**Product:** battery-electric crop-spraying drone, a quadcopter

**Who and why**
- Growers and spray contractors whose fields are too wet, small or awkward for a tractor or a crewed aircraft.
- It flies programmed routes alone, sees obstacles all round and is supervised from the field edge.

**Work**
- Tank 76 L, payload 91 kg.
- Spray boom 4.88 m wide, delivering at least 65 L/min at 3 bar.
- Flight time 0.17 h (10 minutes) per charge, spraying.

**Limits**
- Take-off mass 272 kg, so 181 kg empty.
- Hover draw 43 kW at take-off mass, which our field charger is sized for; battery 355 V nominal.
- Stands on a 5.5 m square loading pad and passes under a 2.0 m shed beam.

**On the pad**
- Refill and battery top-up within 90 s, from one side.
- Must accept the crew's 1.5 inch dry-break filling hose (80 L/min) and the 450 A, 500 V DC charger.
- Drives locked off while people work at the aircraft; a remote stop at all other times.
- A damaged arm is changed at the field edge with hand tools, without removing the battery or the covers.

**Environment**
- Outdoors, wet, dusty, in crop chemicals; washed down daily.

**Business**
- 10 aircraft a year.
- Build cost at most US$60,000.
- We are a small sheet-metal and machining shop. Tooling for the whole aircraft may cost US$40,000, and we have 150 labour hours for each one.

# The design

**1. What the numbers ask for**

- Hover: 272 kg × 9.81 / 4 = 667 N per rotor.
- Energy: 43 kW × 0.17 h = 7.3 kWh. Using 80% of the charge, the battery must hold 9.1 kWh.
- Hung parts, such as pump and boom, are sized for a 3 g set-down.
- Ten aircraft a year and US$40,000 of tools rule out injection moulds for the large covers.

**2. Rotor size follows from the 43 kW**

With a rotor efficiency of 0.7 and 0.9 for motor and inverter, 1,500 mm propellers need about 53 kW. At 1,830 mm the ideal power is 27 kW, so the draw is 27 / 0.63 = 43 kW. I take 1,830 mm.

The rotors stand 2,070 mm apart, which leaves 240 mm between tip circles and about 52 mm between the tips and the hood's front corners. At 2,030 mm only 25 mm would be left there. Full thrust bends each arm's end up by 0.021 rad. With the blades 197 mm above the arm, that brings the tips 197 × 0.021 = 4 mm nearer, and blades, sockets and hood yield too. The longer arms give 27 mm for all this.

**3. Tank below, battery above**

Tank and battery end to end would put the liquid about 280 mm off centre. As 91 kg drains, the trim would change by 91 × 9.81 × 0.28 / 2.07 = 121 N per rotor pair, 9% of hover thrust. Stacked, the tank's middle is 67 mm from the rotor centre. The stack is taller, but the radar head ends at 1,761 mm, under the beam.

The boom fits the pad at full width, so it needs no folding joints.

**4. Arms that draw out**

Folding arms would put a hinge where the bending is greatest, and the pad doesn't ask for them. Each arm is a straight 80 × 2.5 mm tube of 6061-T6.

- At 2,200 rpm a rotor lifts 667 × (2,200/1,700)² = 1,117 N.
- At the clamp's outer edge, 1,087 mm inboard, that is 1.21 kN m. Over a section modulus of 11,400 mm³ it gives 106 MPa, under half the alloy's yield of about 240 MPa. Fatigue at the clamp's edge has still to be worked out, from vibration measured in flight.
- Carbon tube of the same section would save about 3 kg in all. I keep aluminium for cost.

The root lies in a milled 7075 socket between two 3 mm decks. Outside the decks a cap grips it with four M6 screws. With those slack, the lock screw out and the leads unplugged, the arm slides out. The leads' plugs, and the slack to reach them, aren't in the model yet. Two 10 mm pins per deck locate the socket. The moment pulls each deck with 1,117 × 1.21 / 0.097 = 13.9 kN, which the pins share with the friction of six M8 screws.

**5. Rotor drives**

A gearbox would let the motor shrink, but adds a wearing part to four drives that must all work. I use direct drive.

- Hover takes 9.7 kW at the shaft; at 1,700 rpm that is 55 N m, the motor's rating.
- Full speed takes 55 × 1.67 = 92 N m against a 95 N m peak. Those 3% rest on the assumed rotor efficiency, so a thrust stand must confirm them; otherwise the motor must grow.
- Each shaft runs in two 6006 bearings. The lower one takes the thrust; the upper floats on a wave spring.
- The bearings sit in steel liners, because a bare aluminium seat would loosen as it warms.
- A key pin at a different radius for each hand stops a propeller going on the wrong motor.

**6. Tank and spray line**

A hand-laid glass-fibre tank costs labour every time, and a welded one has long seams. A rotomoulded HDPE tank with 4 mm walls has neither drawback. It holds about 79 L, which leaves air above 76 L. A moulded tunnel ties its sides together and breaks the slosh.

- Eighteen nozzles × 4.2 L/min = 75.6 L/min at 3 bar. With 8 L/min returned for stirring, the pump must give 84 L/min; it is rated for that at 4 bar.
- Its 5.7 N m at 5,000 rpm is 3 kW, against 84 L/min × 4 bar = 0.56 kW in the liquid.
- The spray valve is a bought 2 N m ball valve that shuts when power fails.

The boom is 20 mm stainless tube, since it carries the chemicals. Unbraced, its 1,963 mm overhang would sag about 20 mm at 1 kg/m, even with the thicker wall throughout. Two stays from each rear leg hold it 1,343 mm out.

**7. Battery, heat and turnaround**

Six 59.2 V modules of 1,516 Wh give 355 V and 9.1 kWh. The battery stays aboard. The charge inlet sits directly above the fill coupling on the right side.

A 450 A top-up heats the modules with 450² × 0.048 Ω = 9.7 kW for a minute. Two fans therefore blow filtered air through ducts beside the cells. Foam walls keep the warm air from the intakes.

**8. Stopping it**

The side gap between rotors is only 240 mm, so nobody may reach in while they turn. A radio stop opens the contactors from outside. The key-release button by the inlet keeps the drives dead during filling and charging.

**9. Making the pieces**

- **Decks, cage, brackets, battery case:** 5052 sheet, laser cut and bent. Bend radii equal the thickness; clinch nuts replace loose nuts where only one side can be reached.
- **Landing gear:** 6061 tube, bent soft, coped, welded in a jig, then heat treated. Rails and braces have vent holes for the welding.
- **Sockets, motor mounts, saddles, boom clamps:** milled, with any pockets open to the cutter.
- **Motor bases, bells, shafts:** turned; bearing seats are ground on the shafts and honed in the liners.
- **Nose and ribbed sides:** vacuum-formed ASA with drafted walls, trimmed on a router.
- **Hood:** rotomoulded PA6, its openings routed afterwards.
- **Lamp pods and lenses:** printed, as ten sets don't repay moulds.
- **Foam and gaskets:** laser cut from sheet.
- **Bought:** motor windings and magnets, propellers, inverters, battery modules, contactor box, pump, valves, sensors and radios.

**10. Cables and hoses**

Motor leads run inside the arms. Grommets or edge trim line the deck openings that cables pass. The main spray hose has a 25 mm bore. Vent and overflow hoses end low at the rear, the overflow on the side away from the crew.

**11. Assembly**

1. Weld and coat the gear; clamp the tank floor to it.
2. Set in the tank; close the cage with bulkheads and sides.
3. Hang the pump and connect its hoses.
4. Build the lower deck with inverters and socket seats; screw it to the cage.
5. Add socket halves and upper deck, then arms and motors.
6. Lower in the battery with its avionics tray.
7. Fit boom, stays, nose and hood; propellers last.

For service, the roof hatch gives access to the battery disconnect. Removing the fill coupling opens a 110 mm hand hole for rinsing.

**12. Check against the brief**

- **Tank 76 L:** met; about 79 L inside, and 79 × 0.99³ = 76.7 L if it is moulded 1% small each way.
- **Payload 91 kg:** missed within the take-off mass, which leaves 272 − 200 = 72 kg. With 91 kg the full aircraft starts above the motors' continuous rating, so the empty mass must come down before this is tested.
- **Boom 4.88 m:** met; 2 × 2,440 mm.
- **65 L/min at 3 bar:** 75.6 L/min by nozzle rating; to be tested.
- **Take-off mass 272 kg:** missed. The pieces add up to an estimated 200 kg empty, so 291 kg full. Those 19 kg, and whatever skid feet add, must come out of the whole aircraft, since decks, cage and the oversized pump motor weigh only about 18 kg together; or the buyer must say whether less liquid will do.
- **Hover draw 43 kW:** missed at that mass: 43 × (291/272)^1.5 = 48 kW. Torque is then 59 N m, above the continuous rating until about 19 kg has been sprayed. The draw falls back to 43 kW only with the mass.
- **Flight time 0.17 h:** to be tested. For the rotors alone it works out at 12 minutes if the tank empties evenly, but 9 if it hovers full. The pump, fans and electronics shorten both, and have still to be added in.
- **355 V:** met; 6 × 59.2 V.
- **Pad and beam:** met; 4.88 × 3.90 m on 5.5 m square, 1.76 m high under 2.0 m.
- **90 s turnaround:** to be tested for the work at the aircraft; filling takes 76/80 min = 57 s beside a 60 s top-up. The crew's walk from 30 m away and back adds about 60/1.5 = 40 s, so from landing to take-off it takes at least 100 s, which misses the 90 s. The hose's 80 L/min allows no faster filling, so I have to ask the buyer if the walk counts. That top-up restores only 450/60 = 7.5 Ah of the battery's 25.6 Ah, so a full flight needs a longer charge. The buyer must say whether about a third of a flight is enough.
- **Hose and charger:** met by the chosen couplings, a 1.5 inch dry-break for 80 L/min and a 450 A, 500 V DC socket.
- **Routes and obstacles:** to be tested; satellite receivers, a camera and four radars on the mast serve them.
- **Arm change, stops and wash-down:** to be tested, as are rain, dust and crop chemicals. The signal board lies open under the hood and needs a sealing coat first.
- **US$60,000, tooling and 150 hours:** not costed; parts, moulds and labour must be priced before release. Sheet metal, simple moulds, aluminium arms and bought electronics serve them.

**Weak spots**

- The landing gear is rigid. I estimate that it yields from about 0.9 m/s on hard ground when full, so the controller must land below 0.6 m/s; to be tested. A gust can beat that and tip it with rotors turning, so the skids need shock-absorbing feet, sized by drop tests when full; they add weight.
- Four rotors leave no spare if one drive fails. The controller then cuts the other three within 0.2 s and brakes them with their motors, since coasting rotors would lift for about another second and push the aircraft sideways. At about 0.24 kg m² each, 95 N m stops them in 0.24 × 178 / 95 = 0.45 s. Lift falls with the square of the speed, so what is left adds at most 0.75 × 9.81 × 0.45 / 3 = 1.1 m/s. It flies at 7 m/s and 10 m above the ground at most, from where a fall takes 1.43 s. The aircraft travels 8.1 × 1.63 = 13.2 m before it lands and, at a friction of 0.3, slides another 8.1² / (2 × 0.3 × 9.81) = 11.1 m. With 2.7 m to the boom's tips that makes 27 m. A programmed fence therefore keeps the flight 30 m from people, and the crew stand as far from the pad at take-off and landing. Cut-off and fence are to be tested before release, and so is how far splinters of a blade fly, which can be farther.
- The 52 mm between blade tips and hood needs checking at full thrust before release, since a strike would bring the aircraft down. The arms' bending takes about 4 mm; what blades, sockets and hood take isn't known. If the tips are found to move more than 27 mm, the arms must grow again; the pad has room.

**Open points**

The model doesn't have these changes yet.

- Holding up release: skid feet, mass, plugs for the arms' leads, the signal board's coat.
- Open until the buyer answers, and holding it up too: the top-up and the 90 s.

design.py (build123d, millimetres) builds the pieces and their assembly, and ends with product, the parts list, where each made piece names the folder of its shop programs. Its other words: bodies: what moves as one, the first standing still; joins: how the copies of a body hold; joints: a tree, each at 0 in the pose drawn; holds_by: the pair that keeps a setting, or hand, or load; stops: copies that meet at the end of a range; cables: drawn only; order: each copy with the way it comes from, and how far; show: about six seconds of the product at work; yearly: how many are made in a year; spec: the ratings, loads, sizes and flows of such a product; drives: what moves each axis; tools: tool points with their payload; balances: it walks, flies, swims or balances; tolerances: datums, sizes and fits that matter, by piece. Part 1 of 5:

FILE: design.py
"""Crop spraying quadcopter: 76 litre tank, four 1830 mm rotors, 4880 mm boom. Nose toward -y, its left toward +x."""

import math
from functools import cache
from typing import NamedTuple

from build123d import *


CUT, KEEP = Mode.SUBTRACT, Mode.INTERSECT
SIDES = (1, -1)
UP, DOWN, FRONT, REAR, LEFT, RIGHT = (0, 0, 1), (0, 0, -1), (0, -1, 0), (0, 1, 0), (1, 0, 0), (-1, 0, 0)
FLIP = Rot(180, 0, 0)


def tan(degrees):
    return math.tan(math.radians(degrees))


def polar(r, degrees):
    return r * math.cos(math.radians(degrees)), r * math.sin(math.radians(degrees))


def grid(xs, ys):
    return [(x, y) for x in xs for y in ys]


def pm(*values):
    return [s * v for v in values for s in SIDES]


# Fasteners
PITCH = {3: 0.5, 4: 0.7, 5: 0.8, 6: 1, 8: 1.25}
CLEAR = {3: 3.4, 4: 4.5, 5: 5.5, 6: 6.6, 8: 9}
CLINCH = {4: (5.4, 7.9, 2), 5: (6.4, 8.7, 2), 6: (8.7, 11, 4)}  # shank, body, height
G112, G1, G34, G12, G38 = 47.8, 33.2, 26.4, 21, 16.7  # pipe threads to ISO 228

# Rotors, in the order front left, front right, rear right, rear left
ROTOR_XY = 1035
ROTOR_R = ROTOR_XY * math.sqrt(2)
ARM_ANGLES = (-45, -135, 135, 45)
ROTOR_HANDS = (-1, 1, -1, 1)  # 1 turns anticlockwise from above
ROTOR_ANGLES = (28, 85, 160, 48)
PROP_R = 915
PROP_HUB_D, PROP_HUB_H = 96, 30
PROP_PILOT, PROP_CIRCLE, PROP_HOLE = 25.4, 75, 8.5  # six M8 on 75 with a one inch pilot
PROP_BOLTS = [polar(PROP_CIRCLE / 2, 30 + 60 * k) for k in range(6)]
PROP_KEYS, KEY_D, KEY_L, KEY_SEAT, KEY_HOLE = {-1: (26, 0), 1: (38, 0)}, 5, 30, 8, 5.5  # a pin for each hand, so that only the right propeller seats
BLADE = [  # radius, chord, thickness, pitch angle, drop
    (30, 60, 24, 0, 0), (75, 64, 24, 10, 0), (140, 92, 19, 23, 4), (230, 116, 15, 24, 7), (350, 110, 12, 19, 6),
    (500, 90, 9, 14.5, 3), (680, 66, 6, 11.5, 1), (830, 42, 4, 9.5, 0), (890, 27, 3, 9, 0), (PROP_R, 14, 2, 9, 0),
]

# Motor, from the top of its mount
MOTOR_D, MOTOR_H, MOTOR_EDGE = 149, 108, 7
BASE_D, BASE_T, BASE_PILOT, BASE_PILOT_H = 148, 12, 64, 3
BASE_SCREWS = [polar(48, a) for a in (35, 145, 215, 325)]
BASE_VENTS, BASE_VENT_D = [polar(56, a) for a in (75, 105, 255, 285)], 20
LEAD_X, LEAD_HOLE = -54, 22
STEM_D, STEM_BORE, STEM_TOP, STEM_COLLAR = 68, 54, 92, 84
STATOR_D, STATOR_Z, STATOR_H, END_TURNS, SLOTS = 131, 20, 68, 6, 24
STATOR_PIN, STATOR_PIN_D, STATOR_PIN_L = (0, 38), 4, 28  # it stands on the mount
MAGNET_BORE, YOKE_BORE, YOKE_D, POLES = 133, 139, 146, 28
BELL_RIM, BELL_ROOF, BELL_SEAT, BELL_STEP = 13, 96, 37, 138
BELL_VENT_R, BELL_VENT_W, BELL_VENT_ARC = 56.5, 17, 28
BEARING_BORE, BEARING_D, BEARING_W, BEARING_PLAY = 30, 55, 13, 0.02  # 6006
LINER_D, LINER_PRESS, LINER_L, LINER_LIP, LINER_HOLE = 60, 0.08, 18, 2, 49  # steel seats, still tight 60 K warmer
SPRING_R, SPRING_T, SPRING_H, SPRING_WAVES = (23.2, 27.2), 0.6, 3, 4  # preloads the upper bearing, which floats
RELIEF_D, RELIEF_Z = 29.6, (17, 75)  # between the shaft's two seats
SHAFT_FLANGE_T, SHAFT_END, SHAFT_TOP, SHAFT_BORE, SHAFT_BORE_TOP = 4, -13, 152, 16, 70
SHAFT_PRESS, SPACER_D, SPACER_BORE, LOCKNUT_D, LOCKNUT_H, LOCKNUT_PITCH = 0.06, 36, 30.2, 45, 7, 1.5  # KM6 locknut
ADAPTER_D, ADAPTER_H, CRUSH_D, CRUSH_T, CRUSH_HOLE, CRUSH_EDGE = 92, 12, 94, 6, 20, 2
ADAPTER_Z = MOTOR_H + SHAFT_FLANGE_T
PROP_Z = ADAPTER_Z + ADAPTER_H

# Arm and motor mount, x outward along the arm
ARM_Z, ARM_D, ARM_WALL, ARM_ROOT = 1062, 80, 2.5, 175
MOUNT_IN, MOUNT_OUT, MOUNT_W, MOUNT_TOP, MOUNT_BOTTOM, MOUNT_CORNER = -88, 70, 84, 58, -41, 12
MOUNT_KNEE, MOUNT_SLOPE = -40, 30
MOUNT_POCKET, MOUNT_WALL, MOUNT_DECK, MOUNT_POCKET_R = (-78, 49), 5, 8, 11
SPIGOT_D, SPIGOT_L, SPIGOT_BORE, SPIGOT_BORE_L = ARM_D - 2 * ARM_WALL - 0.3, 70, 63, 86
SPIGOT_SCREWS = (MOUNT_IN - 20, MOUNT_IN - 52)
COVER_T, COVER_W, COVER_SCREW_X, COVER_SCREW_Y, COVER_SCREW_UP, COVER_THREAD, NAV_UP = 1.5, 76, -82.5, 24, 114, 10, 66
SOCKET_L, SOCKET_W, SOCKET_H, SOCKET_PLAY = 160, 112, 47, 0.6  # the arm slides through under the upper half
SOCKET_R = ARM_ROOT + SOCKET_L / 2
SOCKET_BOLTS, SOCKET_HOLE, SEAT_THREADS = grid(pm(65), pm(48)), 8.5, (18, 21)
SOCKET_KEYS, SOCKET_KEY, SOCKET_KEY_L, SOCKET_KEY_IN, KEY_SLIP = grid((0,), pm(48)), 8, 20, 10, 0.05  # dowels between seat and half, each in line with a short screw from either deck
CLAMP_L, CLAMP_GAP, CLAMP_WALL, CLAMP_EAR, CLAMP_LEDGE, CLAMP_LEDGE_Y = 40, 1, 6, 16, 20, 41  # the seat's nose and its cap grip the arm outside the decks
CLAMP_X, CLAMP_SCREWS = SOCKET_L / 2 + 2 + CLAMP_L / 2, grid(pm(10), pm(48))
LOCK_DROP, LOCK_HOLE = 8, 6.2  # the lock screw enters the tube's flank, where bending doesn't strain it
SOCKET_PINS, SOCKET_PIN, SOCKET_PIN_L, SOCKET_PIN_IN, DECK_PIN_HOLE = grid((0,), pm(30)), 10, 16, 11, 10.05  # they take the arm's moment into the decks
SOCKET_BAYS, SOCKET_BAY_L, SOCKET_WAIST, SOCKET_STEP = pm(32.5), 45, 44, (27, 13)
POD_Z, POD_H, POD_WALL, POD_FRONT = 1011, 102, 2.5, -526
POD_PLAN = [(278, POD_FRONT, 14), (434, POD_FRONT, 14), (434, -362, 14), (306, -234, 12), (240, -300, 12), (240, -420, 20)]
ROOT_LAMP, ROOT_LAMP_X, ROOT_LAMP_Z, ROOT_LAMP_SCREWS = (130, 30, 62), 356, 1060, pm(40)
ROOT_LEAD_Y, ROOT_LEAD_Z = -385, 1085

# Landing gear
SKID_X, SKID_D, SKID_WALL, SKID_BEND = 588, 50, 2, 100
SKID_FRONT, SKID_REAR = (-598, 28, 125), (640, 50, 125)  # where it turns up, angle, length
CAP_H, CAP_ROUND = 16, 14
CAP_PLUG_D, CAP_PLUG, CAP_BORE, CAP_BORE_TOP = SKID_D - 2 * SKID_WALL - 0.3, 15, 36, 4
LEG_D, LEG_WALL, LEG_BEND, KNEE_Z, HOOP_X, HOOP_Z = 42, 2, 150, 132, 335, 655
FRONT_HOOP, REAR_HOOP = (-442, -296), (472, 62)  # y at the skid and at the top
BRACE_D, BRACE_WALL, SUPPORT_WALL, BRACE_Z = 20, 2, 4, 362
RAIL_D, RAIL_X, RAIL_SHORT = 35, 220, 8
WELD_GAP, WELD_VENT, LEG_SOCKET = 0.2, 3, 42.3
SADDLE, SADDLE_X, SADDLE_BOLTS, SADDLE_SPLIT = (30, 76, 25), 183, pm(29), 0.5

# Tank cage and centre frame
SHEET_T, DECK_T = 2, 3
CAGE_X, CAGE_FRONT, CAGE_REAR = 202, -430, 296
FLOOR_Z = HOOP_Z + SADDLE[2]
LOWER_Z, UPPER_Z = ARM_Z - SOCKET_H - DECK_T, ARM_Z + SOCKET_H
DECK_REAR, UPPER_FRONT, SKIRT_LIP = 505, -500, 18
SKIRTS = {(-450, -285): (-440, -285), (-112, 112): (-112, 112), (285, 503): (285, 470)}  # each with its lip under the upper deck
SKIRT_RELIEF_W, SKIRT_RELIEF_R, SKIRT_RELIEF_DEPTHS = 11, 5, (10, 25)  # round-ended slots in the lower deck, where a middle and an outer skirt end beside a socket
LIP_SCREWS = (-428, -392, -328, -297, -100, -50, 0, 50, 100, 297, 334, 366, 432, 458)
SKIRT_SCREWS, SKIRT_SCREW_Z = (-426, -366, -302, -96, -56, 56, 96, 302, 330, 358), 1036
WEB_Y, WEB_X, WEB_SCREW_IN, WEB_SCREWS, WEB_HOLES, WEB_HOLE_Z = 78, 156, 13, pm(29, 87, 145), (-54, 0, 54), 1066  # with the skirts, two webs close the decks into a box
FLOOR_SCREWS, FLOOR_SCREW_Z, HEAD_HOLE = (-360, -296, -178, -58, 62, 200, 255), 695, 12
BULKHEAD_Z, BULKHEAD_SCREWS, BULKHEAD_SCREW_IN = (706, 1008), (730, 858, 985), 13
BULKHEAD_TAB, BULKHEAD_TIES, BULKHEAD_FOOT, BULKHEAD_FEET = (150, 194), pm(161, 183), 180, pm(50, 165)  # they take side loads from the deck to the floor
PILLARS, PILLAR_D, PILLAR_THREAD = grid(pm(123), (-400, 280)), 14, 18
RIBBED_Y, RIBBED_Z, RIBBED_WALL = (-272, CAGE_REAR), (682, 1000), 2.3
RIBS, RIB_W, RIB_H, RIB_DRAFT, RIB_Z = (-238, -118, 2, 122), 44, 14, 30, ((692, 842), (852, 992))
RIB_SLOTS, RIB_SLOT_W, RIB_SLOT_Z = (-178, -58, 62), 64, ((712, 826), (868, 962))
RIB_SCREWS = grid([y + v for y in RIB_SLOTS for v in pm(18)], (847,)) + grid(RIB_SLOTS, (982,)) + [(213, 838), (255, 730)]
RIB_FEET = [y + 24 for y in RIB_SLOTS]
GUSSET = [(154, 975), (272, 975), (213, 835)]

# Tank and plumbing
TANK_X, TANK_Y, TANK_Z, TANK_WALL, TANK_CORNER, TANK_EDGE = 194, (-420, 286), (688, 998), 4, 40, 25
SUMP_Y, SUMP_TOP, SUMP_FOOT, SUMP_Z = -117, (290, 300), (80, 70), 592
TANK_WAISTS, WAIST_R, WAIST_DEPTH, FLUTE_DEPTH = (-238, 122), 40, 11, 8
TUNNEL_Y, TUNNEL_Z, TUNNEL_MOUTH, TUNNEL_THROAT, TUNNEL_EDGE = -118, 850, (52, 160), (36, 140), 8  # a kiss-off ties the side walls and breaks the slosh
PAD_X, PAD_W, SIDE_PADS, END_PAD_AT, SIDE_PAD_Z = 162, 28, (-300, 180), (134, 820), 842
FILL_AT, NECK_BORE, NECK_HOLE, NECK_D, NECK_H, NECK_THREAD, PORT_D = (2, 850), 110, 120, 160, 18, 14, 168  # the hand hole in the right side, shut by the fill coupling
NECK_SCREWS, GASKET_T, GASKET_SET, FILL_FLANGE = [polar(69, 60 * k) for k in range(6)], 3, 2.5, 8
RETURN_AT, VENT_AT, VENT_DROP, VENT_CLIP = (66, 780), (0, 185), (316, 440), (28, 735)
OVERFLOW_AT, OVERFLOW_Y, OVERFLOW_END, OVERFLOW_CLIP, OVERFLOW_BORE = (115, 935), 338, 470, (145, 735), 40
BREAKER_D, BREAKER_H = 20, 12  # the overflow valve's vacuum breaker
LEVEL_AT, SIGHT_X, SIGHT_Z, SIGHT_MARKS = (0, 200), 174, (730, 990), (755, 836, 917, 979)  # marks at 20, 40, 60 and 76 litres
BOSSES = {"G1/2": (G12, 13, 18, 30), "G1": (G1, 26, 34, 46), "G1 1/2": (G112, OVERFLOW_BORE, 48, 60)}  # thread, bore, hole in the tank, body
VENT_OUT, VENT_BARB, CHECK_L, HOSE, BYPASS_HOSE, OVERFLOW_HOSE = 42, 24, 40, (25, 33), (13, 20), (38, 48)
BOSS_H, OUTLET_Z, SUMP_BALL_D, SUMP_VALVE_L, LEVER = 22, 540, 40, 68, (44, 10, 55)
PUMP_X, PUMP_Y, PUMP_Z, PUMP_OUTLET, PUMP_FOOT, IMPELLER_D = 44, 240, 520, (22, 48), 62, 120
PUMP_SCREWS, HANGER_X, HANGER_W, HANGER_Y = grid(pm(20), pm(14)), 135, 64, 180
CROSS_PAD_Y, HANGER_REAR_Z = HANGER_Y - 40, 666
HANGER_SCREWS, HANGER_REAR_SCREWS = grid((HANGER_X - 22, HANGER_X), (CROSS_PAD_Y,)), [HANGER_X + x for x in pm(18)]
BOOM_Y, BOOM_Z, BOOM_HALF, BOOM_D, BOOM_JOINT = 1100, 408, 2440, 20, 1120
INNER_WALL, OUTER_WALL = 2, 1
NOZZLE_PITCH, NOZZLE_HOLE = 280, 7
NOZZLES = [NOZZLE_PITCH * (k + 0.5) for k in range(9)]
BOOM_BLOCK, BOOM_CAP_H, BOOM_SCREWS, BOOM_THREAD, SUPPORT_HOLE = (30, 48, 62), 16, pm(16.5), 12, BRACE_D + 0.3
VALVE_Y, VALVE_Z, BALL_D = BOOM_Y - 36, 478, 34
STAY_D, STAY_WALL, STAY_FLAT, STAY_EYE, STAY_Z = 12, 1, 56, 10, (545, 205)  # two stays from each rear leg carry the outer boom
STAY_ANGLE, LUG_L, LUG_EYE, EAR_EYE, STAY_DRAIN, STAY_DRAIN_IN = 42, 56, 17, 22, 2, 70

# Hood and nose
HOOD_DATUM, HOOD_X, HOOD_FRONT, HOOD_BOW, HOOD_REAR, HOOD_FLARE = 1000, 230, -548, 25, 512, 2.5
HOOD_FRONT_R, HOOD_REAR_R, HOOD_SHOULDER, HOOD_WALL = 84, 52, 52, 3
HOOD_TOP, HOOD_BREAK, HOOD_SLOPE, HOOD_CROWN = 1476, -262, 15, 400
HOOD_CHIN, HOOD_SILL, HOOD_CHIN_Y = 1055, UPPER_Z + DECK_T + 2, -440
HOOD_FOOT = HOOD_CHIN - 9  # the moulding's floor, which is cut away
HOOD_GROOVES, GROOVE_X, GROOVE_H, GROOVE_SKEW = (1126, 1198), 80, 26, 7.5
HOOD_SCREWS, HOOD_SCREW_UP, HOOD_PAD = (-360, 0, 400), 18, 3
HATCH_OPENING, HATCH_CORNER, HATCH_SCREWS, HATCH_GAP = (120, 120, 20), (96, 24, 10), grid(pm(84), (12,)), 2  # over the service disconnect
SEAL_CORNER, SEAL_OPENING, SEAL_T, WELL_HOLE, WELL_L = (75, 23, 14), (63, 11, 8), 3, 9.5, 14
SEAM_Y, SEAM_Z, SEAM_R, SEAM_DEPTH = -392, 1368, 5, 0.5
POST_Y, POST_MID, POST_SCREWS = -420, 1200, pm(50)
BAND_Z, BAND_H, BAND_DEPTH, BAND_R, WINDOW_X, LENS_LIP = 1288, 76, 86, 30, 68, 7
LENS_SCREWS, LENS_SCREW_Z, LENS_T, LENS_APRON, WINDOW_T = (95, 185), 1234, 2, (45, 62), 3
VENT_OPENING = (46, 1218, 796, 112, 11)  # y, z, length, height, corner
PANEL_T = 1.5
PANEL = [(-388, 1120, 4), (468, 1120, 4), (468, 1338, 6), (-234, 1334, 20), (-368, 1298, 10)]
PANEL_WINDOWS = [[(-339, 1172, 5), (-73, 1172, 5), (-73, 1264, 5), (-206, 1264, 10), (-339, 1239, 5)], (54, 1218, 147, 92, 5), (308, 1218, 249, 92, 5)]
PANEL_SCREWS = [(-345, 1287), (-80, 1312), (180, 1312), (440, 1312)]
NOSE_Y, NOSE_Z, NOSE_LEAN, NOSE_H, NOSE_DEPTH, NOSE_WALL = -517, 604, 4, 446, 105, 2.5
NOSE_HALF, NOSE_TAPER, NOSE_CHEEK, NOSE_NOTCH = 169, 3, (32, 45), (308, 47)
GRILLE_ROWS, GRILLE_HALF, GRILLE_TAPER, GRILLE_BAR = ((88, 240), (252, 396)), 136, 1.2, 11
NOSE_SCREWS, FILTER = pm(125), (304, 318, 12)
MAST_Y, MAST_D, MAST_WALL, MAST_TOP = 90, 20, 2, 1630
FLANGE_D, FLANGE_T, FLANGE_BOSS, FLANGE_H, FLANGE_SEAT, FLANGE_BORE = 64, 5, 28, 26, 4, 14
FLANGE_SCREWS = [polar(24, 45 + 90 * k) for k in range(4)]
RADAR, RADAR_R, RADAR_SCREWS = (126, 20, 128), 66, grid(pm(16), (-52,))
RADAR_BACK_H, RADAR_TOP_SCREW = 104, (0, -52)  # the compass lies between the radars' upper edges, half a metre from the battery's current
ANTENNA_AT, ANTENNA, ANTENNA_Z = (212, 585), (54, 130), 1400
ANTENNA_SCREWS, BAR_SCREWS, COAX_HOLE = [polar(18, 90 + 120 * k) for k in range(3)], pm(50, 140), (130, 1335)

PACK_Y, PACK_RAIL, RAIL_END, RAIL_RECESS, CASE = -40, (25, 12), 12, (11, 7), (388, 564, 180)
PACK_Z = UPPER_Z + DECK_T + PACK_RAIL[1]
MODULE, MODULE_X, MODULE_PITCH, MODULE_STUD, POST, MONITOR = (186, 182, 150), 95, 185, 60, (24, 14), (90, 60, 12)
MODULE_ROWS = [PACK_Y + k * MODULE_PITCH for k in (-1, 0, 1)]
LINK_W, COPPER_T, POST_THREAD = 30, 3, 11
TERMINAL_X, TOWER, TOWER_Y, TOWER_SCREWS, PLUG = 58, (80, 56), 15, grid(pm(32), pm(20)), (48, 30, 42)  # of the disconnect and the pack socket
LID_SCREWS, LID_EYES, DAMPERS, DAMPER_H = grid(pm(206), (0,)), grid(pm(206), pm(240)), grid(pm(135), pm(185)), 28
TRAY_Z = PACK_Z + CASE[2] + SHEET_T + DAMPER_H
BOARD, BOARD_CORNER, BOARD_Y, BOARD_SCREWS, BOARD_HOLE, STANDOFF_H = (190, 110, 1.6), 3, 115, grid((-89, 0, 89), pm(49)), 3.2, 8
FAN, FAN_Z, FAN_BORE, FAN_SCREWS, PLENUM = (172, 150, 51), 82, 144, grid(pm(81), (0,)), 16
DUCTS, DUCT, DUCT_PITCH = 17, (3.5, 130), 10.8
DAM_X, DAM_TOP, DAM_HOLE, BAY_WALL_Y = 227, 1451, (120, 1398), -330
LAMP_WALL_Y, LAMP_WALL_FEET, HEADLAMP_X = -490, pm(60, 160), 130
INLET_AT, STOP_AT, MASTER_AT, CONTROL_SCREWS = (0, 1061), (-66, 1078), (66, 1078), grid(pm(29), pm(29))  # on the right skirt, over the fill coupling
DROP_Y, TAIL_HOLE = 270, (-160, 348)  # where the harness passes the decks
HARNESS_SLOTS = {"Front edge trim": (0, -436, 340, 40, 16), "Rear edge trim": (0, DROP_Y, 190, 56, 16)}
EARTH_STUD, INLET_STUD = (-190, 455), (-120, -30)
BAY_SCREWS, BAY_SCREW_Y, BAY_SIDE_SCREWS, BAY_INLET = (-150, 0, 150), 493, (1036, 1084), (1076, 86, 44)
COAX_GROMMET, GROMMET, TAIL_GROMMET, GROMMET_L = 10, 14, 44, 9  # their holes, and their length


class Unit(NamedTuple):
    """A bought box on a sheet: size, thread, tapped holes in its base, where its copies stand, its sockets (place, way, diameter), through holes, and the height of the foot round these."""

    size: tuple
    thread: int
    holes: list
    places: list
    sockets: dict = {}
    through: list = []
    foot: float = 0


UNIT_THREAD, SOCKET_OUT = 10, 4
INVERTER_HEAD, INVERTER_DUCT = (28, 60), (46, 79)  # the socket end's length and height, and the fin tunnel's floor and roof
INVERTER = Unit((90, 196, 82), 5, grid(pm(33), pm(80)), [(65, -332), (-65, -332), (-65, 395), (65, 395)], {
    "U": ((0, -98, 32), FRONT, 9), "V": ((0, -98, 42), FRONT, 9), "W": ((0, -98, 52), FRONT, 9), "hall": ((11, -98, 55), FRONT, 7), "lamp": ((-11, -98, 52), FRONT, 7), "earth": ((-11, -98, 38), FRONT, 8),
    "plus": ((12, -98, 10), FRONT, 12), "minus": ((-12, -98, 10), FRONT, 12), "control": ((0, -84, INVERTER_HEAD[1]), UP, 9)}, grid(pm(38), pm(55)), 11)
FRONT_INVERTERS = INVERTER._replace(places=INVERTER.places[:2], holes=[])  # over the tank, so screwed from above
REAR_INVERTERS = INVERTER._replace(places=INVERTER.places[2:], through=[])  # under the contactor box, so screwed from below
CONTACTOR_BOX = Unit((190, 120, 150), 5, [], [(0, 390)], {
    **{f"{pole} {k}": ((math.copysign(x, inverter[0]), -60, 36), FRONT, 12) for k, inverter in enumerate(INVERTER.places, 1) for pole, x in zip(("plus", "minus"), (44, 58) if inverter[1] < 0 else (30, 88))},
    "charge plus": ((-10, -60, 70), FRONT, 18), "charge minus": ((10, -60, 70), FRONT, 18), "pilot": ((-11, -60, 92), FRONT, 9), "master": ((0, -60, 92), FRONT, 10), "stop": ((11, -60, 92), FRONT, 9),
    "pack plus": ((14, -25, 150), UP, 20), "pack minus": ((-14, -25, 150), UP, 20), "pump": ((-78, -25, 150), UP, 14),
    "monitor": ((42, -25, 150), UP, 9), "bus": ((60, -25, 150), UP, 9), "remote stop": ((78, -25, 150), UP, 9),
    **{f"{name} {k}": ((95 * s, 38, z), (s, 0, 0), 10) for k, s in enumerate(SIDES, 1) for name, z in (("converter", 100), ("coils", 64))}}, grid(pm(60), pm(48)), 11)
FUSE_COVER = (0, 22, 100, 60, 4)
CONVERTER = Unit((64, 120, 36), 4, [], [(x, 438) for x in pm(140)], {
    "in": ((0, 48, 36), UP, 10), "coils": ((0, -10, 36), UP, 10), **{name: ((x, -48, 36), UP, 10) for name, x in (("fan", -16), ("board", 0), ("controller", 16))}}, grid(pm(22), pm(30)), 7)
PUMP_INVERTER = Unit((100, 130, 45), 5, [], [(-70, 800)], {"supply": ((20, 65, 26), REAR, 14), "bus": ((-10, 65, 26), REAR, 9), "motor": ((0, -65, 26), FRONT, 14)}, grid(pm(38), pm(52)), 12)
HEIGHT_RADAR = Unit((90, 60, 26), 4, [], [(-110, 115)], {"bus": ((0, -30, 16), FRONT, 9)}, grid(pm(32), (0,)), 7)  # no tube stands within 25 degrees of its beam
HEADLAMP = Unit((104, 58, 30), 4, grid(pm(40), (0,)), [(x, BAND_Z) for x in pm(HEADLAMP_X)], {"lead": ((0, 0, 0), DOWN, 9)})
CAMERA = Unit((70, 44, 32), 4, grid(pm(25), (0,)), [(0, BAND_Z)], {"lead": ((10, 0, 0), DOWN, 9), "video": ((-10, 0, 0), DOWN, 9)})
FLIGHT_CONTROLLER = Unit((124, 92, 24), 4, grid(pm(48), pm(34)), [(0, -30)], {
    **{name: ((x, 32, 24), UP, 9) for name, x in (("spray bus", -24), ("navigation bus", -8), ("ranging bus", 8), ("switch lines", 24))},
    **{f"inverter {k + 1}": ((-18 - 12 * k, 8, 24), UP, 9) for k in range(4)}, **{f"converter {k + 1}": ((50 - 14 * k, 8, 24), UP, 9) for k in range(2)}})
RECEIVER = Unit((52, 72, 20), 4, grid((0,), pm(26)), [(x, -30) for x in pm(105)], {"bus": ((0, -10, 20), UP, 9), "antenna": ((0, 14, 20), UP, 8)})
RADIO = Unit((92, 66, 28), 4, grid(pm(34), (0,)), [(0, -150)], {"bus": ((-16, 20, 28), UP, 9), "video": ((16, 20, 28), UP, 9)})
STOP_RECEIVER = Unit((60, 80, 28), 4, grid((0,), pm(28)), [(105, -130)], {"loop": ((12, 26, 28), UP, 9)})
COMPASS = Unit((50, 40, 16), 4, grid(pm(17), (0,)), [(0, 0)], {"bus": ((0, 0, 0), DOWN, 9)})

# Sockets of the signal board: three CAN buses (first place, row, members), and a row of switched sockets with the line that works each
BUS_PITCH, LOAD_PITCH = 15, 22
BUSES = {
    "navigation": (-2, 8, ("receiver 2", "radio", "navigation bus", "battery", "receiver 1")),
    "ranging": (0.5, 32, ("ranging bus", "mast", "camera", "height radar")),
    "spray": (-3.5, 32, ("pump", "flow meter", "level", "spray bus")),
}
BUS_SOCKETS = {name: (BUS_PITCH * (first + k), y) for first, y, names in BUSES.values() for k, name in enumerate(names)}
SWITCHED = {"root lamp 2": 1, "headlamp 2": 2, "headlamp 1": 2, "root lamp 1": 1, "valve": 3}
LOAD_SOCKETS = {name: (LOAD_PITCH * (k - 2.5), -40) for k, name in enumerate((*SWITCHED, "switch lines"))}
SUPPLY_SOCKETS = {"converter 1": (76, 32), "converter 2": (-76, 32)}


# ---- Features


def rod(a, b, d, mode=Mode.ADD):
    way = Vector(b) - Vector(a)
    with Locations(Plane(a, z_dir=way)):
        Cylinder(d / 2, way.length, align=(Align.CENTER, Align.CENTER, Align.MIN), mode=mode)


def block(xs, ys, zs, mode=Mode.ADD):
    with Locations(tuple(min(v) for v in (xs, ys, zs))):
        Box(*(abs(v[1] - v[0]) for v in (xs, ys, zs)), align=Align.MIN, mode=mode)


def bore(points, d, z0, z1, mode=CUT):
    with Locations(*[(*p, (z0 + z1) / 2) for p in points]):
        Cylinder(d / 2, abs(z1 - z0), mode=mode)


def tapped(at, way, d, depth):
    """A blind thread, with the tap drill two pitches deeper."""
    at, way = Vector(at), Vector(way)
    rod(at, at + way * depth, d, CUT)
    rod(at, at + way * (depth + 2 * PITCH[d]), d - PITCH[d], CUT)


def figure(spec):
    """A circle (x, y, d), a rounded rectangle (x, y, w, h, r), or a list of corners (x, y) and (x, y, radius)."""
    with BuildSketch() as s:
        if isinstance(spec, list):
            area = sum(a[0] * b[1] - a[1] * b[0] for a, b in zip(spec, spec[1:] + spec[:1]))
            Polygon(*[p[:2] for p in (spec if area > 0 else spec[::-1])], align=None)
            for p in spec:
                if len(p) > 2:
                    fillet(s.vertices().sort_by_distance(p[:2])[0], p[2])
        else:
            with Locations(spec[:2]):
                Circle(spec[2] / 2) if len(spec) == 3 else RectangleRounded(*spec[2:])
    return s.sketch


def sketch(outline, cuts=(), plane=Plane.XY):
    with BuildSketch(plane) as s:
        add(figure(outline))
        if cuts:
            add([figure(c) for c in cuts], mode=CUT)
    return s.sketch


def turned(*profile):
    """Half a section, as (radius, z) corners."""
    return sketch(list(profile), plane=Plane.XZ)


def symmetric(half):
    return half + [(-p[0], *p[1:]) for p in half[::-1]]


def holes(points, d):
    return [(*p, d) for p in points]


def screw_points(unit, pattern):
    return [(x + u, y + v) for x, y in unit.places for u, v in pattern]


def unit_holes(*units):
    return [h for unit in units for h in holes(screw_points(unit, unit.holes), CLEAR[unit.thread]) + holes(screw_points(unit, unit.through), CLINCH[unit.thread][0])]


def bent_tube(points, radius, d, wall):
    with BuildPart() as tube:
        with BuildLine() as path:
            FilletPolyline(*points, radius=radius)
        with BuildSketch(Plane(points[0], z_dir=Vector(points[1]) - Vector(points[0]))):
            Circle(d / 2)
            Circle(d / 2 - wall, mode=CUT)
        sweep(path=path.line)
    return tube.part


def facing(at, way):
    return Plane(at, z_dir=way).location


def z_of(place):
    return Plane(place).z_dir


# ---- Sheet metal: every bend has an inner radius of one thickness


class Flange(NamedTuple):
    """Its bend starts at (x, y) and leaves toward heading (0 is +y); a positive angle folds up. Its cuts lie across it and out from the bend's end."""

    x: float
    y: float
    heading: float
    width: float
    angle: float
    length: float
    cuts: list = []
    flanges: list = []

    def start(self):
        return Pos(self.x, self.y) * Rot(0, 0, self.heading)

    def axis_z(self, t):
        return 2 * t if self.angle > 0 else -t

    def end(self, t):
        return self.start() * Pos(0, 0, self.axis_z(t)) * Rot(self.angle, 0, 0) * Pos(0, 0, -self.axis_z(t))

    @property
    def outline(self):
        corner = () if self.flanges else (4,)
        return [(-self.width / 2, 0), (self.width / 2, 0), (self.width / 2, self.length, *corner), (-self.width / 2, self.length, *corner)]


class Sheet(NamedTuple):
    t: float
    outline: object
    cuts: list = []
    flanges: list = []


def fold(flanges, t, on=Location()):
    for f in flanges:
        start, end = Plane(on * f.start()), on * f.end(t)
        section = sketch([(-f.width / 2, 0), (f.width / 2, 0), (f.width / 2, t), (-f.width / 2, t)], plane=Plane(start.origin, start.x_dir, -start.y_dir))
        revolve(section, Axis(start.origin + start.z_dir * f.axis_z(t), start.x_dir * math.copysign(1, f.angle)), abs(f.angle))
        extrude(sketch(f.outline, f.cuts, Plane(end)), t, dir=z_of(end))
        fold(f.flanges, t, end)


def sheet_piece(sheet):
    """The flat face with its holes, then each flange."""
    with BuildPart() as piece:
        extrude(sketch(sheet.outline, sheet.cuts), sheet.t, dir=UP)
        fold(sheet.flanges, sheet.t)
    return piece.part


def rectangle(xs, ys):
    return [(xs[0], ys[0]), (xs[1], ys[0]), (xs[1], ys[1]), (xs[0], ys[1])]


def bend_start(plane, z, t, way):
    """How far along way a bend with its axis at height z starts, so that its outside lies on the plane."""
    return ((plane.origin - Vector(0, 0, z)).dot(plane.z_dir) - 2 * t) / Vector(way).dot(plane.z_dir)


def flange_seats(place, sheet, flanges, above=0):
    """For each round hole of the flanges, a screw's seat on the bend's outer side, with above of other pieces under its head."""
    return [place * f.end(sheet.t) * (Pos(u, v, -above) * FLIP if f.angle > 0 else Pos(u, v, sheet.t + above)) for f in flanges for u, v, _ in f.cuts]


# ---- Landing gear: 6061 tube, TIG welded in a jig and heat treated to T6 as a whole


def skid_points():
    (y0, a0, l0), (y1, a1, l1), z = SKID_FRONT, SKID_REAR, SKID_D / 2
    return [(0, y0 - polar(l0, a0)[0], z + polar(l0, a0)[1]), (0, y0, z), (0, y1, z), (0, y1 + polar(l1, a1)[0], z + polar(l1, a1)[1])]


def hoop_points(hoop):
    return symmetric([(SKID_X, hoop[0], SKID_D / 2), (SKID_X, hoop[0], KNEE_Z), (HOOP_X, hoop[1], HOOP_Z)])


def leg(hoop, side):
    """A leg's centre line at the height of the braces, and its way up."""
    knee, top = (Vector(side * p[0], *p[1:]) for p in hoop_points(hoop)[1:3])
    return knee + (top - knee) * ((BRACE_Z - KNEE_Z) / (HOOP_Z - KNEE_Z)), (top - knee).normalized()


BRACE_X = leg(FRONT_HOOP, 1)[0].X
BRACE_END = round(BRACE_X) - 5
SUPPORT_Y = (leg(FRONT_HOOP, 1)[0].Y + 6, BOOM_Y + BOOM_BLOCK[1] / 2 + 4)
RAIL_L = REAR_HOOP[1] - FRONT_HOOP[1]
CAP_DOME = [(SKID_D / 2, CAP_H, CAP_ROUND), (SKID_D / 2, 0)]
CAP_SHANK = [(CAP_PLUG_D / 2 - 1, -CAP_PLUG), (CAP_PLUG_D / 2, 1 - CAP_PLUG), (CAP_PLUG_D / 2, 0)]


def make_skid():
    with BuildPart() as skid:
        add(bent_tube(skid_points()[::-1], SKID_BEND, SKID_D, SKID_WALL))
        bore([(0, FRONT_HOOP[0]), (0, REAR_HOOP[0])], LEG_SOCKET, SKID_D / 2, SKID_D + 1)
    return skid.part


def make_skid_cap():
    with BuildPart() as cap:
        revolve(turned((0, CAP_H), *CAP_DOME, *CAP_SHANK[::-1], (0, -CAP_PLUG)), Axis.Z)
        bore([(0, 0)], CAP_BORE, -CAP_PLUG, CAP_BORE_TOP)
    return cap.part


def hoop_piece(hoop, beyond):
    with BuildPart() as tube:
        add(bent_tube(hoop_points(hoop), LEG_BEND, LEG_D, LEG_WALL))
        for side in SIDES:
            at = leg(hoop, side)[0]
            rod(at + Vector(0, LEG_D, 0), at - Vector(0, beyond, 0), BRACE_D + WELD_GAP, CUT)
    return tube.part


def make_front_hoop():
    return hoop_piece(FRONT_HOOP, 0)


def make_rear_hoop():
    return hoop_piece(REAR_HOOP, LEG_D)


def brace_piece(hoop):
    with BuildPart() as brace:
        rod((-BRACE_END, 0, 0), (BRACE_END, 0, 0), BRACE_D)
        rod((-BRACE_X, 0, 0), (BRACE_X, 0, 0), BRACE_D - 2 * BRACE_WALL, CUT)
        for side in SIDES:
            at, way = Vector(side * BRACE_X, 0, 0), leg(hoop, side)[1]
            rod(at - way * LEG_D, at + way * LEG_D, LEG_D + WELD_GAP, CUT)
        rod((0, 0, 0), (0, 0, -BRACE_D), WELD_VENT, CUT)
    return brace.part


def make_front_brace():
    return brace_piece(FRONT_HOOP)


def make_rear_brace():
    return brace_piece(REAR_HOOP)


def make_gear_rail():
    with BuildPart() as rail:
        rod((0, RAIL_SHORT, 0), (0, RAIL_L - RAIL_SHORT, 0), RAIL_D)
        rod((0, 0, 0), (0, RAIL_L, 0), RAIL_D - 2 * LEG_WALL, CUT)
        for y in (0, RAIL_L):
            rod((-RAIL_D, y, 0), (RAIL_D, y, 0), LEG_D + WELD_GAP, CUT)
        rod((0, RAIL_L / 2, 0), (0, RAIL_L / 2, -RAIL_D), WELD_VENT, CUT)
    return rail.part


def make_boom_support():
    with BuildPart() as support:
        rod((0, SUPPORT_Y[0], 0), (0, SUPPORT_Y[1], 0), BRACE_D)
        rod((0, SUPPORT_Y[0], 0), (0, SUPPORT_Y[1], 0), BRACE_D - 2 * SUPPORT_WALL, CUT)
        rod((-BRACE_D, BOOM_Y, 0), (BRACE_D, BOOM_Y, 0), CLEAR[5], CUT)
    return support.part


def make_gear_saddle():
    w, l, h = SADDLE
    with BuildPart() as saddle:
        block(pm(w / 2), pm(l / 2), (SADDLE_SPLIT, h))
        rod((-w, 0, 0), (w, 0, 0), LEG_D, CUT)
        bore(grid((0,), SADDLE_BOLTS), CLEAR[6], 0, h)
    return saddle.part


# ---- Boom

INNER_BOOM, OUTER_BOOM = (15, BOOM_JOINT - 3), (BOOM_JOINT + 3, BOOM_HALF - 4)


def boom_piece(x0, x1, wall):
    with BuildPart() as boom:
        rod((x0, 0, 0), (x1, 0, 0), BOOM_D)
        rod((x0, 0, 0), (x1, 0, 0), BOOM_D - 2 * wall, CUT)
        bore([(x, 0) for x in NOZZLES if x0 < x < x1], NOZZLE_HOLE, -BOOM_D, 0)
    return boom.part


def make_inner_boom():
    return boom_piece(*INNER_BOOM, INNER_WALL)


def make_outer_boom():
    return boom_piece(*OUTER_BOOM, OUTER_WALL)


def make_boom_block():
    (w, l, h), low = BOOM_BLOCK, BRACE_Z - BOOM_Z
    with BuildPart() as clamp:
        block(pm(w / 2), pm(l / 2), (-h, -SADDLE_SPLIT))
        rod((-w, 0, 0), (w, 0, 0), BOOM_D, CUT)
        rod((0, -l, low), (0, l, low), SUPPORT_HOLE, CUT)
        rod((-w, 0, low), (w, 0, low), CLEAR[5], CUT)
        for y in BOOM_SCREWS:
            tapped((0, y, -SADDLE_SPLIT), DOWN, 5, BOOM_THREAD)
    return clamp.part


def make_boom_cap():
    w, l, _ = BOOM_BLOCK
    with BuildPart() as cap:
        block(pm(w / 2), pm(l / 2), (SADDLE_SPLIT, BOOM_CAP_H))
        rod((-w, 0, 0), (w, 0, 0), BOOM_D, CUT)
        bore(grid((0,), BOOM_SCREWS), CLEAR[5], 0, BOOM_CAP_H)
    return cap.part


STAY_LUG = Sheet(DECK_T, [(-LUG_L / 2, 0), (LUG_L / 2, 0), (14, LUG_EYE + 12, 10), (-14, LUG_EYE + 12, 10)], [(0, LUG_EYE, CLEAR[6])])
STAY_EAR = Sheet(
    DECK_T,
    rectangle(pm(BOOM_BLOCK[0] / 2), pm(BOOM_BLOCK[1] / 2)),
    holes(grid((0,), BOOM_SCREWS), CLEAR[5]),
    [Flange(BOOM_BLOCK[0] / 2, 0, -90, BOOM_BLOCK[1], STAY_ANGLE, EAR_EYE + 12, [(0, EAR_EYE, CLEAR[6])])],
)
EAR_MIDDLE = Pos(0, 0, BOOM_CAP_H) * STAY_EAR.flanges[0].end(DECK_T) * Pos(0, EAR_EYE, DECK_T / 2)


def stay_frames(side):
    """A wing's lugs and ear lie in one plane through the rear leg: its normal, the lugs' places, and the place of the clamp on the boom."""
    at, up = leg(REAR_HOOP, side)
    across, along = polar(1, STAY_ANGLE)
    roll = math.degrees(math.atan2(up.Z, up.Y) - math.acos(side * along * up.X / across / math.hypot(up.Y, up.Z)))
    normal = Vector(-side * along, *polar(across, roll))
    lugs = [Plane(at + up * ((z - BRACE_Z) / up.Z), up * side, normal).location * Pos(0, (LEG_D + WELD_GAP) / 2, -DECK_T / 2) for z in STAY_Z]
    clamp = Plane((0, BOOM_Y, BOOM_Z), (-side, 0, 0), (0, *polar(-1, roll))).location
    return normal, lugs, Pos((at - (clamp * EAR_MIDDLE).position).dot(normal) / normal.X, 0) * clamp


def stay_eyes(side, k):
    """The middles of a stay's two holes: the upper stay lies behind lug and ear, the lower one before them."""
    normal, lugs, clamp = stay_frames(side)
    return [eye.position + normal * SIDES[k] * (DECK_T / 2 + STAY_WALL) for eye in (lugs[k] * Pos(0, LUG_EYE, DECK_T / 2), clamp * EAR_MIDDLE)]


STAY_SPANS = [(b - a).length for a, b in (stay_eyes(1, k) for k in range(2))]


def stay_piece(span):
    """A tube along x with its ends pressed flat, a screw hole at 0 and at span, and drain holes."""
    width, start = math.pi * (STAY_D - STAY_WALL) / 2 + STAY_WALL, STAY_FLAT - STAY_EYE
    whole, inside = start + 1.2 * STAY_D, STAY_D - 2 * STAY_WALL

    def taper(*stations):
        return [sketch((0, 0, w, h, h / 2 - 0.02), plane=Plane.YZ.offset(x)) for x, w, h in stations]

    with BuildPart() as end:
        loft(taper((-STAY_EYE, width, 2 * STAY_WALL), (start, width, 2 * STAY_WALL), (whole, STAY_D, STAY_D)), ruled=True)
        loft(taper((start, width - 2 * STAY_WALL, 0.1), (whole, inside, inside)), ruled=True, mode=CUT)
    with BuildPart() as stay:
        rod((whole, 0, 0), (span - whole, 0, 0), STAY_D)
        rod((whole, 0, 0), (span - whole, 0, 0), inside, CUT)
        with Locations(Pos(0, 0), Pos(span, 0) * Rot(0, 0, 180)):
            add(end.part)
        bore([(0, 0), (span, 0)], CLEAR[6], -STAY_D, STAY_D)
        bore([(STAY_DRAIN_IN, 0), (span - STAY_DRAIN_IN, 0)], STAY_DRAIN, -STAY_D, STAY_D)
    return stay.part


def make_upper_stay():
    return stay_piece(STAY_SPANS[0])


def make_lower_stay():
    return stay_piece(STAY_SPANS[1])


def make_stay_lug():
    return sheet_piece(STAY_LUG)


def make_stay_ear():
    return sheet_piece(STAY_EAR)


# ---- Tank cage

NOSE = Plane((0, NOSE_Y, NOSE_Z), x_dir=RIGHT, z_dir=(0, *polar(1, NOSE_LEAN)))  # its front face; z runs aft, y up
NOSE_INSIDE = Plane(NOSE.origin + NOSE.z_dir * NOSE_WALL, z_dir=-NOSE.z_dir)
FLOOR_X, FLOOR_REAR, FLOOR_TONGUE = CAGE_X - 2 * DECK_T, CAGE_REAR - 2 * DECK_T, -bend_start(NOSE_INSIDE, FLOOR_Z - DECK_T, DECK_T, FRONT)
FLOOR_MID, FLOOR_L, FLOOR_TOP = (CAGE_FRONT + FLOOR_REAR) / 2 - 2, FLOOR_REAR - CAGE_FRONT - 4, FLOOR_Z + DECK_T
SADDLE_POINTS = grid(pm(SADDLE_X), [hoop[1] + y for hoop in (FRONT_HOOP, REAR_HOOP) for y in SADDLE_BOLTS])
FOOT_POINTS = grid(BULKHEAD_FEET, (CAGE_FRONT + BULKHEAD_SCREW_IN, CAGE_REAR - BULKHEAD_SCREW_IN))
TIE_POINTS = grid(BULKHEAD_TIES, (CAGE_FRONT - BULKHEAD_SCREW_IN, CAGE_REAR + BULKHEAD_SCREW_IN))
TANK_FLOOR = Sheet(
    DECK_T,
    symmetric([(150, FLOOR_TONGUE), (150, FLOOR_TONGUE + 20), (FLOOR_X, CAGE_FRONT - 6), (FLOOR_X, FLOOR_REAR)]),
    [(0, SUMP_Y, SUMP_TOP[0] + 4, SUMP_TOP[1] + 4, 20), *holes([(0, 80), LEVEL_AT], 48), *holes(SADDLE_POINTS, CLINCH[6][0]), *holes(HANGER_SCREWS, CLINCH[5][0]), *holes(FOOT_POINTS, CLEAR[5]), *unit_holes(HEIGHT_RADAR)],
    [*[Flange(s * FLOOR_X, FLOOR_MID, -90 * s, FLOOR_L, 90, 18, [(s * (FLOOR_MID - y), FLOOR_SCREW_Z - FLOOR_Z - 2 * DECK_T, CLINCH[5][0]) for y in (*FLOOR_SCREWS, *RIB_FEET)]) for s in SIDES],
     Flange(0, FLOOR_TONGUE, 180, 300, -90 - NOSE_LEAN, 19, [(x, 9, CLINCH[5][0]) for x in NOSE_SCREWS]),
     Flange(0, FLOOR_REAR, 0, 380, -90, 21, [(x, FLOOR_Z - DECK_T - HANGER_REAR_Z, CLINCH[5][0]) for x in HANGER_REAR_SCREWS])],
)
BULKHEAD_X, BULKHEAD_MID, TAB_X = CAGE_X - 2 * SHEET_T, sum(BULKHEAD_Z) / 2, sum(BULKHEAD_TAB) / 2
BULKHEAD_EDGE = [(BULKHEAD_FOOT, FLOOR_TOP + 2 * SHEET_T), (BULKHEAD_FOOT, BULKHEAD_Z[0] - 16), (BULKHEAD_X - 4, BULKHEAD_Z[0]), (BULKHEAD_X, BULKHEAD_Z[0]), (BULKHEAD_X, BULKHEAD_Z[1])]

BULKHEAD = Sheet(  # seen from the tank, x across and y up; the tabs under the deck turn away from the tank, so that their screws are reached from below
    SHEET_T,
    symmetric(BULKHEAD_EDGE),
    [],
    [*[Flange(s * TAB_X, BULKHEAD_Z[1], 0, BULKHEAD_TAB[1] - BULKHEAD_TAB[0], -90, 20, [(x - s * TAB_X, BULKHEAD_SCREW_IN - SHEET_T, CLEAR[5]) for x in BULKHEAD_TIES if x * s > 0]) for s in SIDES],
     Flange(0, BULKHEAD_EDGE[0][1], 180, 2 * BULKHEAD_FOOT, 90, 18, [(x, BULKHEAD_SCREW_IN - 2 * SHEET_T, CLINCH[5][0]) for x in BULKHEAD_FEET]),
     *[Flange(s * BULKHEAD_X, BULKHEAD_MID, -90 * s, BULKHEAD_Z[1] - BULKHEAD_Z[0], 90, 20, [(s * (BULKHEAD_MID - z), BULKHEAD_SCREW_IN - 2 * SHEET_T, CLINCH[5][0]) for z in BULKHEAD_SCREWS]) for s in SIDES]],
)
SIGHT_SLOT = [(SIGHT_X + 7, z, 5) for z in SIGHT_Z] + [(SIGHT_X - 7, SIGHT_Z[1], 5), *[(SIGHT_X - u, z + v) for z in SIGHT_MARKS[::-1] for u, v in ((7, 3), (14, 0), (7, -3))], (SIGHT_X - 7, SIGHT_Z[0], 5)]
REAR_BULKHEAD = BULKHEAD._replace(  # the liquid shows through the tank's wall in the sight slot
    outline=symmetric([*BULKHEAD_EDGE, (22, BULKHEAD_Z[1], 4), (22, BULKHEAD_Z[1] - 30, 10)]),
    cuts=[(*OVERFLOW_AT, 76), (*RETURN_AT, 50), (-65, 935, 70), SIGHT_SLOT, *holes([VENT_CLIP, OVERFLOW_CLIP], CLINCH[5][0]), *unit_holes(PUMP_INVERTER)],
)
FRAME_SCREWS = [*grid(FLOOR_SCREWS, (FLOOR_SCREW_Z,)), *grid((CAGE_FRONT + BULKHEAD_SCREW_IN, CAGE_REAR - BULKHEAD_SCREW_IN), BULKHEAD_SCREWS)]
BY_PORT = {1: (), -1: RIB_SLOTS[1:]}  # on the right, the fill port takes the place of these slots and of the flutes behind them
PANEL_NUTS = {s: [p for p in RIB_SCREWS if s > 0 or math.dist(p, FILL_AT) > PORT_D / 2 + 10] for s in SIDES}
TRIM_SCREWS = {s: PANEL_NUTS[s] + grid(RIB_FEET, (FLOOR_SCREW_Z,)) for s in SIDES}  # these hold only the ribbed sides; the frame screws' heads pass through those and bear on metal
CAGE_EDGE = [  # x aft, y up
    (-409, NOSE_Z, 6), (-322, NOSE_Z, 10), (-322, FLOOR_Z, 4), (CAGE_REAR, FLOOR_Z, 4), (CAGE_REAR, 930, 20), (372, 1014, 10), (372, 1050, 4), (288, 1050, 4), (288, 1010, 4),
    *symmetric([(110, 1010, 4), (110, 1050, 4), (42, 1050, 4), (42, 1010, 8)]), (-288, 1010, 4), (-288, 1050, 4), (-485, 1050, 4), (-485, 915, 10), (-414, FLOOR_Z, 10)]
CAGE_HOLES = holes(FRAME_SCREWS + grid(RIB_FEET, (FLOOR_SCREW_Z,)), CLEAR[5]) + holes(grid(SKIRT_SCREWS, (SKIRT_SCREW_Z,)), CLEAR[6])
CAGE_SIDE = Sheet(SHEET_T, CAGE_EDGE, CAGE_HOLES + holes(PANEL_NUTS[1], CLINCH[5][0]))
RIGHT_CAGE_SIDE = Sheet(SHEET_T, CAGE_EDGE, [*CAGE_HOLES, *holes(PANEL_NUTS[-1], CLINCH[5][0]), (*FILL_AT, PORT_D)])
HANGER_DROP = FLOOR_Z - PUMP_Z - PUMP_FOOT
PUMP_HANGER = Sheet(  # a stirrup: the foot on the pump, a front web with a flange under the floor, and a rear web on the floor's rim
    DECK_T,
    rectangle([HANGER_X + x for x in pm(HANGER_W / 2)], (HANGER_Y + 2 * DECK_T, CAGE_REAR - DECK_T)),
    [(HANGER_X + u, PUMP_Y + v, CLEAR[6]) for u, v in PUMP_SCREWS],
    [Flange(HANGER_X, HANGER_Y + 2 * DECK_T, 180, HANGER_W, 90, HANGER_DROP - 4 * DECK_T, [],
            [Flange(0, HANGER_DROP - 4 * DECK_T, 0, HANGER_W, -90, 48, [(HANGER_X - x, HANGER_Y - DECK_T - y, CLEAR[5]) for x, y in HANGER_SCREWS])]),
     Flange(HANGER_X, CAGE_REAR - DECK_T, 0, HANGER_W, 90, HANGER_DROP - 10, [(x - HANGER_X, HANGER_REAR_Z - PUMP_Z - PUMP_FOOT - 2 * DECK_T, CLEAR[5]) for x in HANGER_REAR_SCREWS])],
)
TANK_PAD = Sheet(TANK_Z[0] - FLOOR_TOP, (0, 0, PAD_W, 640, 4))
CROSS_PAD = Sheet(TANK_PAD.t, (0, CROSS_PAD_Y, 2 * PAD_X - PAD_W - 2, PAD_W, 4), holes(HANGER_SCREWS, 12))  # keeps the tank off the hanger's screws
SIDE_PAD = Sheet(12, (0, 0, 48, 220, 4))  # closed-cell foam, squeezed by a third, so that it still presses on a tank 1% under or over size
END_PAD = Sheet(12, (0, 0, 40, 144, 4))
TOP_PAD = Sheet(20, (0, 0, 40, 110, 6))


def make_tank_floor():
    return sheet_piece(TANK_FLOOR)


def make_bulkhead():
    return sheet_piece(BULKHEAD)


def make_rear_bulkhead():
    return sheet_piece(REAR_BULKHEAD)


def make_cage_side():
    return sheet_piece(CAGE_SIDE)


def make_right_cage_side():
    return sheet_piece(RIGHT_CAGE_SIDE)


def make_pump_hanger():
    return sheet_piece(PUMP_HANGER)


def make_tank_pad():
    return sheet_piece(TANK_PAD)


def make_cross_pad():
    return sheet_piece(CROSS_PAD)


def make_side_pad():
    return sheet_piece(SIDE_PAD)


def make_end_pad():
    return sheet_piece(END_PAD)


def make_top_pad():
    return sheet_piece(TOP_PAD)


def ribs(hand, skin):
    """The ribs and the gusset as they stand on the forming tool, grown by skin."""
    spread = skin * tan(45 - RIB_DRAFT / 2)
    short = ((RIB_Z[0][0], FILL_AT[1] - PORT_D / 2 - 8), (FILL_AT[1] + PORT_D / 2 + 8, RIB_Z[1][1]))
    shapes = [(hand * y, (z0 + z1) / 2, RIB_W, z1 - z0, 16) for y in RIBS for z0, z1 in (short if (hand, y) == (-1, FILL_AT[0]) else RIB_Z)] + [[(hand * y, z, 14) for y, z in GUSSET]]
    with BuildPart() as raised:
        for shape in shapes:
            with BuildSketch(Plane.XY.offset(skin)):
                add(figure(shape))
                if skin:
                    offset(amount=spread)
            extrude(amount=RIB_H, taper=RIB_DRAFT)
        fillet(raised.edges().group_by(Axis.Z)[-1], 4 + skin)
    return raised.part


def ribbed_cuts(hand):
    slots = [(hand * y, (z0 + z1) / 2, RIB_SLOT_W, z1 - z0, 7) for y in RIB_SLOTS if y not in BY_PORT[hand] for z0, z1 in RIB_SLOT_Z] + [(-FILL_AT[0], FILL_AT[1], PORT_D)] * (hand < 0)
    return slots, *[[(hand * y, z) for y, z in screws if y > RIBBED_Y[0]] for screws in (TRIM_SCREWS[hand], FRAME_SCREWS)]


def ribbed_side(hand):
    slots, screws, heads = ribbed_cuts(hand)
    with BuildPart() as side:
        extrude(sketch(rectangle([hand * y for y in RIBBED_Y], RIBBED_Z), slots + holes(screws, CLEAR[6]) + holes(heads, HEAD_HOLE)), RIBBED_WALL, dir=UP)
        add(ribs(hand, RIBBED_WALL))
        add(ribs(hand, 0), mode=CUT)
    return side.part


def make_left_ribbed_side():
    return ribbed_side(1)


def make_right_ribbed_side():
    return ribbed_side(-1)



TANK_BOSSES = {  # each takes a fitting that unscrews
    "outlet": ((0, SUMP_Y, SUMP_Z), DOWN, "G1"), "vent": ((*VENT_AT, TANK_Z[1]), UP, "G1"), "level": ((*LEVEL_AT, TANK_Z[0]), DOWN, "G1/2"),
    "return": ((RETURN_AT[0], TANK_Y[1], RETURN_AT[1]), REAR, "G1/2"), "overflow": ((OVERFLOW_AT[0], TANK_Y[1], OVERFLOW_AT[1]), REAR, "G1 1/2"),
}
TANK_PORTS = [(at, -Vector(out), BOSSES[size][2]) for at, out, size in TANK_BOSSES.values()]
FILL_GASKET = Sheet(GASKET_T, (0, 0, NECK_D), [(0, 0, NECK_BORE), *holes(NECK_SCREWS, CLEAR[6])])


@cache
def tank_body(inset=0):
    (y0, y1), (z0, z1) = TANK_Y, TANK_Z
    run = (SUMP_TOP[0] - SUMP_FOOT[0]) / 2 / (z0 - SUMP_Z)
    with BuildPart() as body:
        extrude(sketch((0, (y0 + y1) / 2, 2 * (TANK_X - inset), y1 - y0 - 2 * inset, TANK_CORNER - inset), plane=Plane.XY.offset(z0 + inset)), z1 - z0 - 2 * inset)
        fillet(body.edges().group_by(Axis.Z)[0] + body.edges().group_by(Axis.Z)[-1], TANK_EDGE - inset)
        for y in TANK_WAISTS:  # they stiffen the top
            z = z1 + WAIST_R - WAIST_DEPTH
            rod((-2 * TANK_X, y, z), (2 * TANK_X, y, z), 2 * (WAIST_R + inset), CUT)
        flutes = [(s * (TANK_X + WAIST_R - FLUTE_DEPTH), y) for s in SIDES for y in RIB_SLOTS if y not in BY_PORT[s]]
        bore(flutes, 2 * (WAIST_R + inset), z0, z1)  # they stiffen the sides and clear the ribbed sides' screws
        stations = ((-TANK_X, TUNNEL_MOUTH), (0, TUNNEL_THROAT), (TANK_X, TUNNEL_MOUTH))
        loft([sketch((TUNNEL_Y, TUNNEL_Z, w + 2 * inset, h + 2 * inset, w / 2 + inset - 1), plane=Plane.YZ.offset(x)) for x, (w, h) in stations], ruled=True, mode=CUT)
        fillet([e for e in body.edges(Select.LAST) if abs(e.center().X) > TANK_X - inset - 0.1], TUNNEL_EDGE - inset)
        shrink = 2 * inset * (math.hypot(1, run) - run)
        loft([sketch(rectangle(pm((w - shrink) / 2), [SUMP_Y + v for v in pm((l - shrink) / 2)]), plane=Plane.XY.offset(z + inset)) for (w, l), z in ((SUMP_FOOT, SUMP_Z), (SUMP_TOP, z0))], ruled=True)
    return body.part


def make_tank():
    with BuildPart() as tank:
        add(tank_body())
        add(tank_body(TANK_WALL), mode=CUT)
        for at, way, d in [*TANK_PORTS, ((-TANK_X, *FILL_AT), LEFT, NECK_HOLE)]:
            rod(at, Vector(at) + Vector(way) * 2 * TANK_WALL, d, CUT)
    return tank.part


def make_fill_gasket():
    return sheet_piece(FILL_GASKET)


# ---- Centre frame

ARMS = [Pos(0, 0, ARM_Z) * Rot(0, 0, a) for a in ARM_ANGLES]
DECK_BOLTS, DECK_SCREWS, DECK_PINS = ([tuple((arm * Pos(SOCKET_R + u, v)).position)[:2] for arm in ARMS for u, v in points] for points in (SOCKET_BOLTS, SOCKET_KEYS, SOCKET_PINS))
WEB_POINTS, LIP_POINTS = grid(WEB_SCREWS, pm(WEB_Y - WEB_SCREW_IN)), grid(pm(CAGE_X + DECK_T + SKIRT_LIP / 2), LIP_SCREWS)
EAR_END, EAR_SIDE = (ARM_ROOT + SOCKET_L) * math.sqrt(2), (SOCKET_W / 2 + 4) * math.sqrt(2)  # x + y at the socket's end, x - y at its side


def ears(x):
    """Where a deck's edge at x runs out under or over the front and the rear socket."""
    ear = [(x, x - EAR_SIDE, 3), ((EAR_END + EAR_SIDE) / 2, (EAR_END - EAR_SIDE) / 2, 8), (x, EAR_END - x, 3)]
    return [(u, -v, r) for u, v, r in ear[::-1]] + ear


def hood_side(side, inset=0):
    """The hood's flat side, seen from outside: y runs up from the floor's level."""
    out = Vector(side, 0, -tan(HOOD_FLARE)).normalized()
    return Plane(Vector(side * (HOOD_X - HOOD_DATUM * tan(HOOD_FLARE)), 0, 0) - out * inset, x_dir=(0, side, 0), z_dir=out)


HOOD_BACK = Plane((0, HOOD_REAR - HOOD_DATUM * tan(HOOD_FLARE), 0), x_dir=RIGHT, z_dir=(0, 1, -tan(HOOD_FLARE)))
LOWER_X, LOWER_TONGUE = CAGE_X - 2 * DECK_T, -bend_start(NOSE_INSIDE, LOWER_Z + 2 * DECK_T, DECK_T, FRONT)
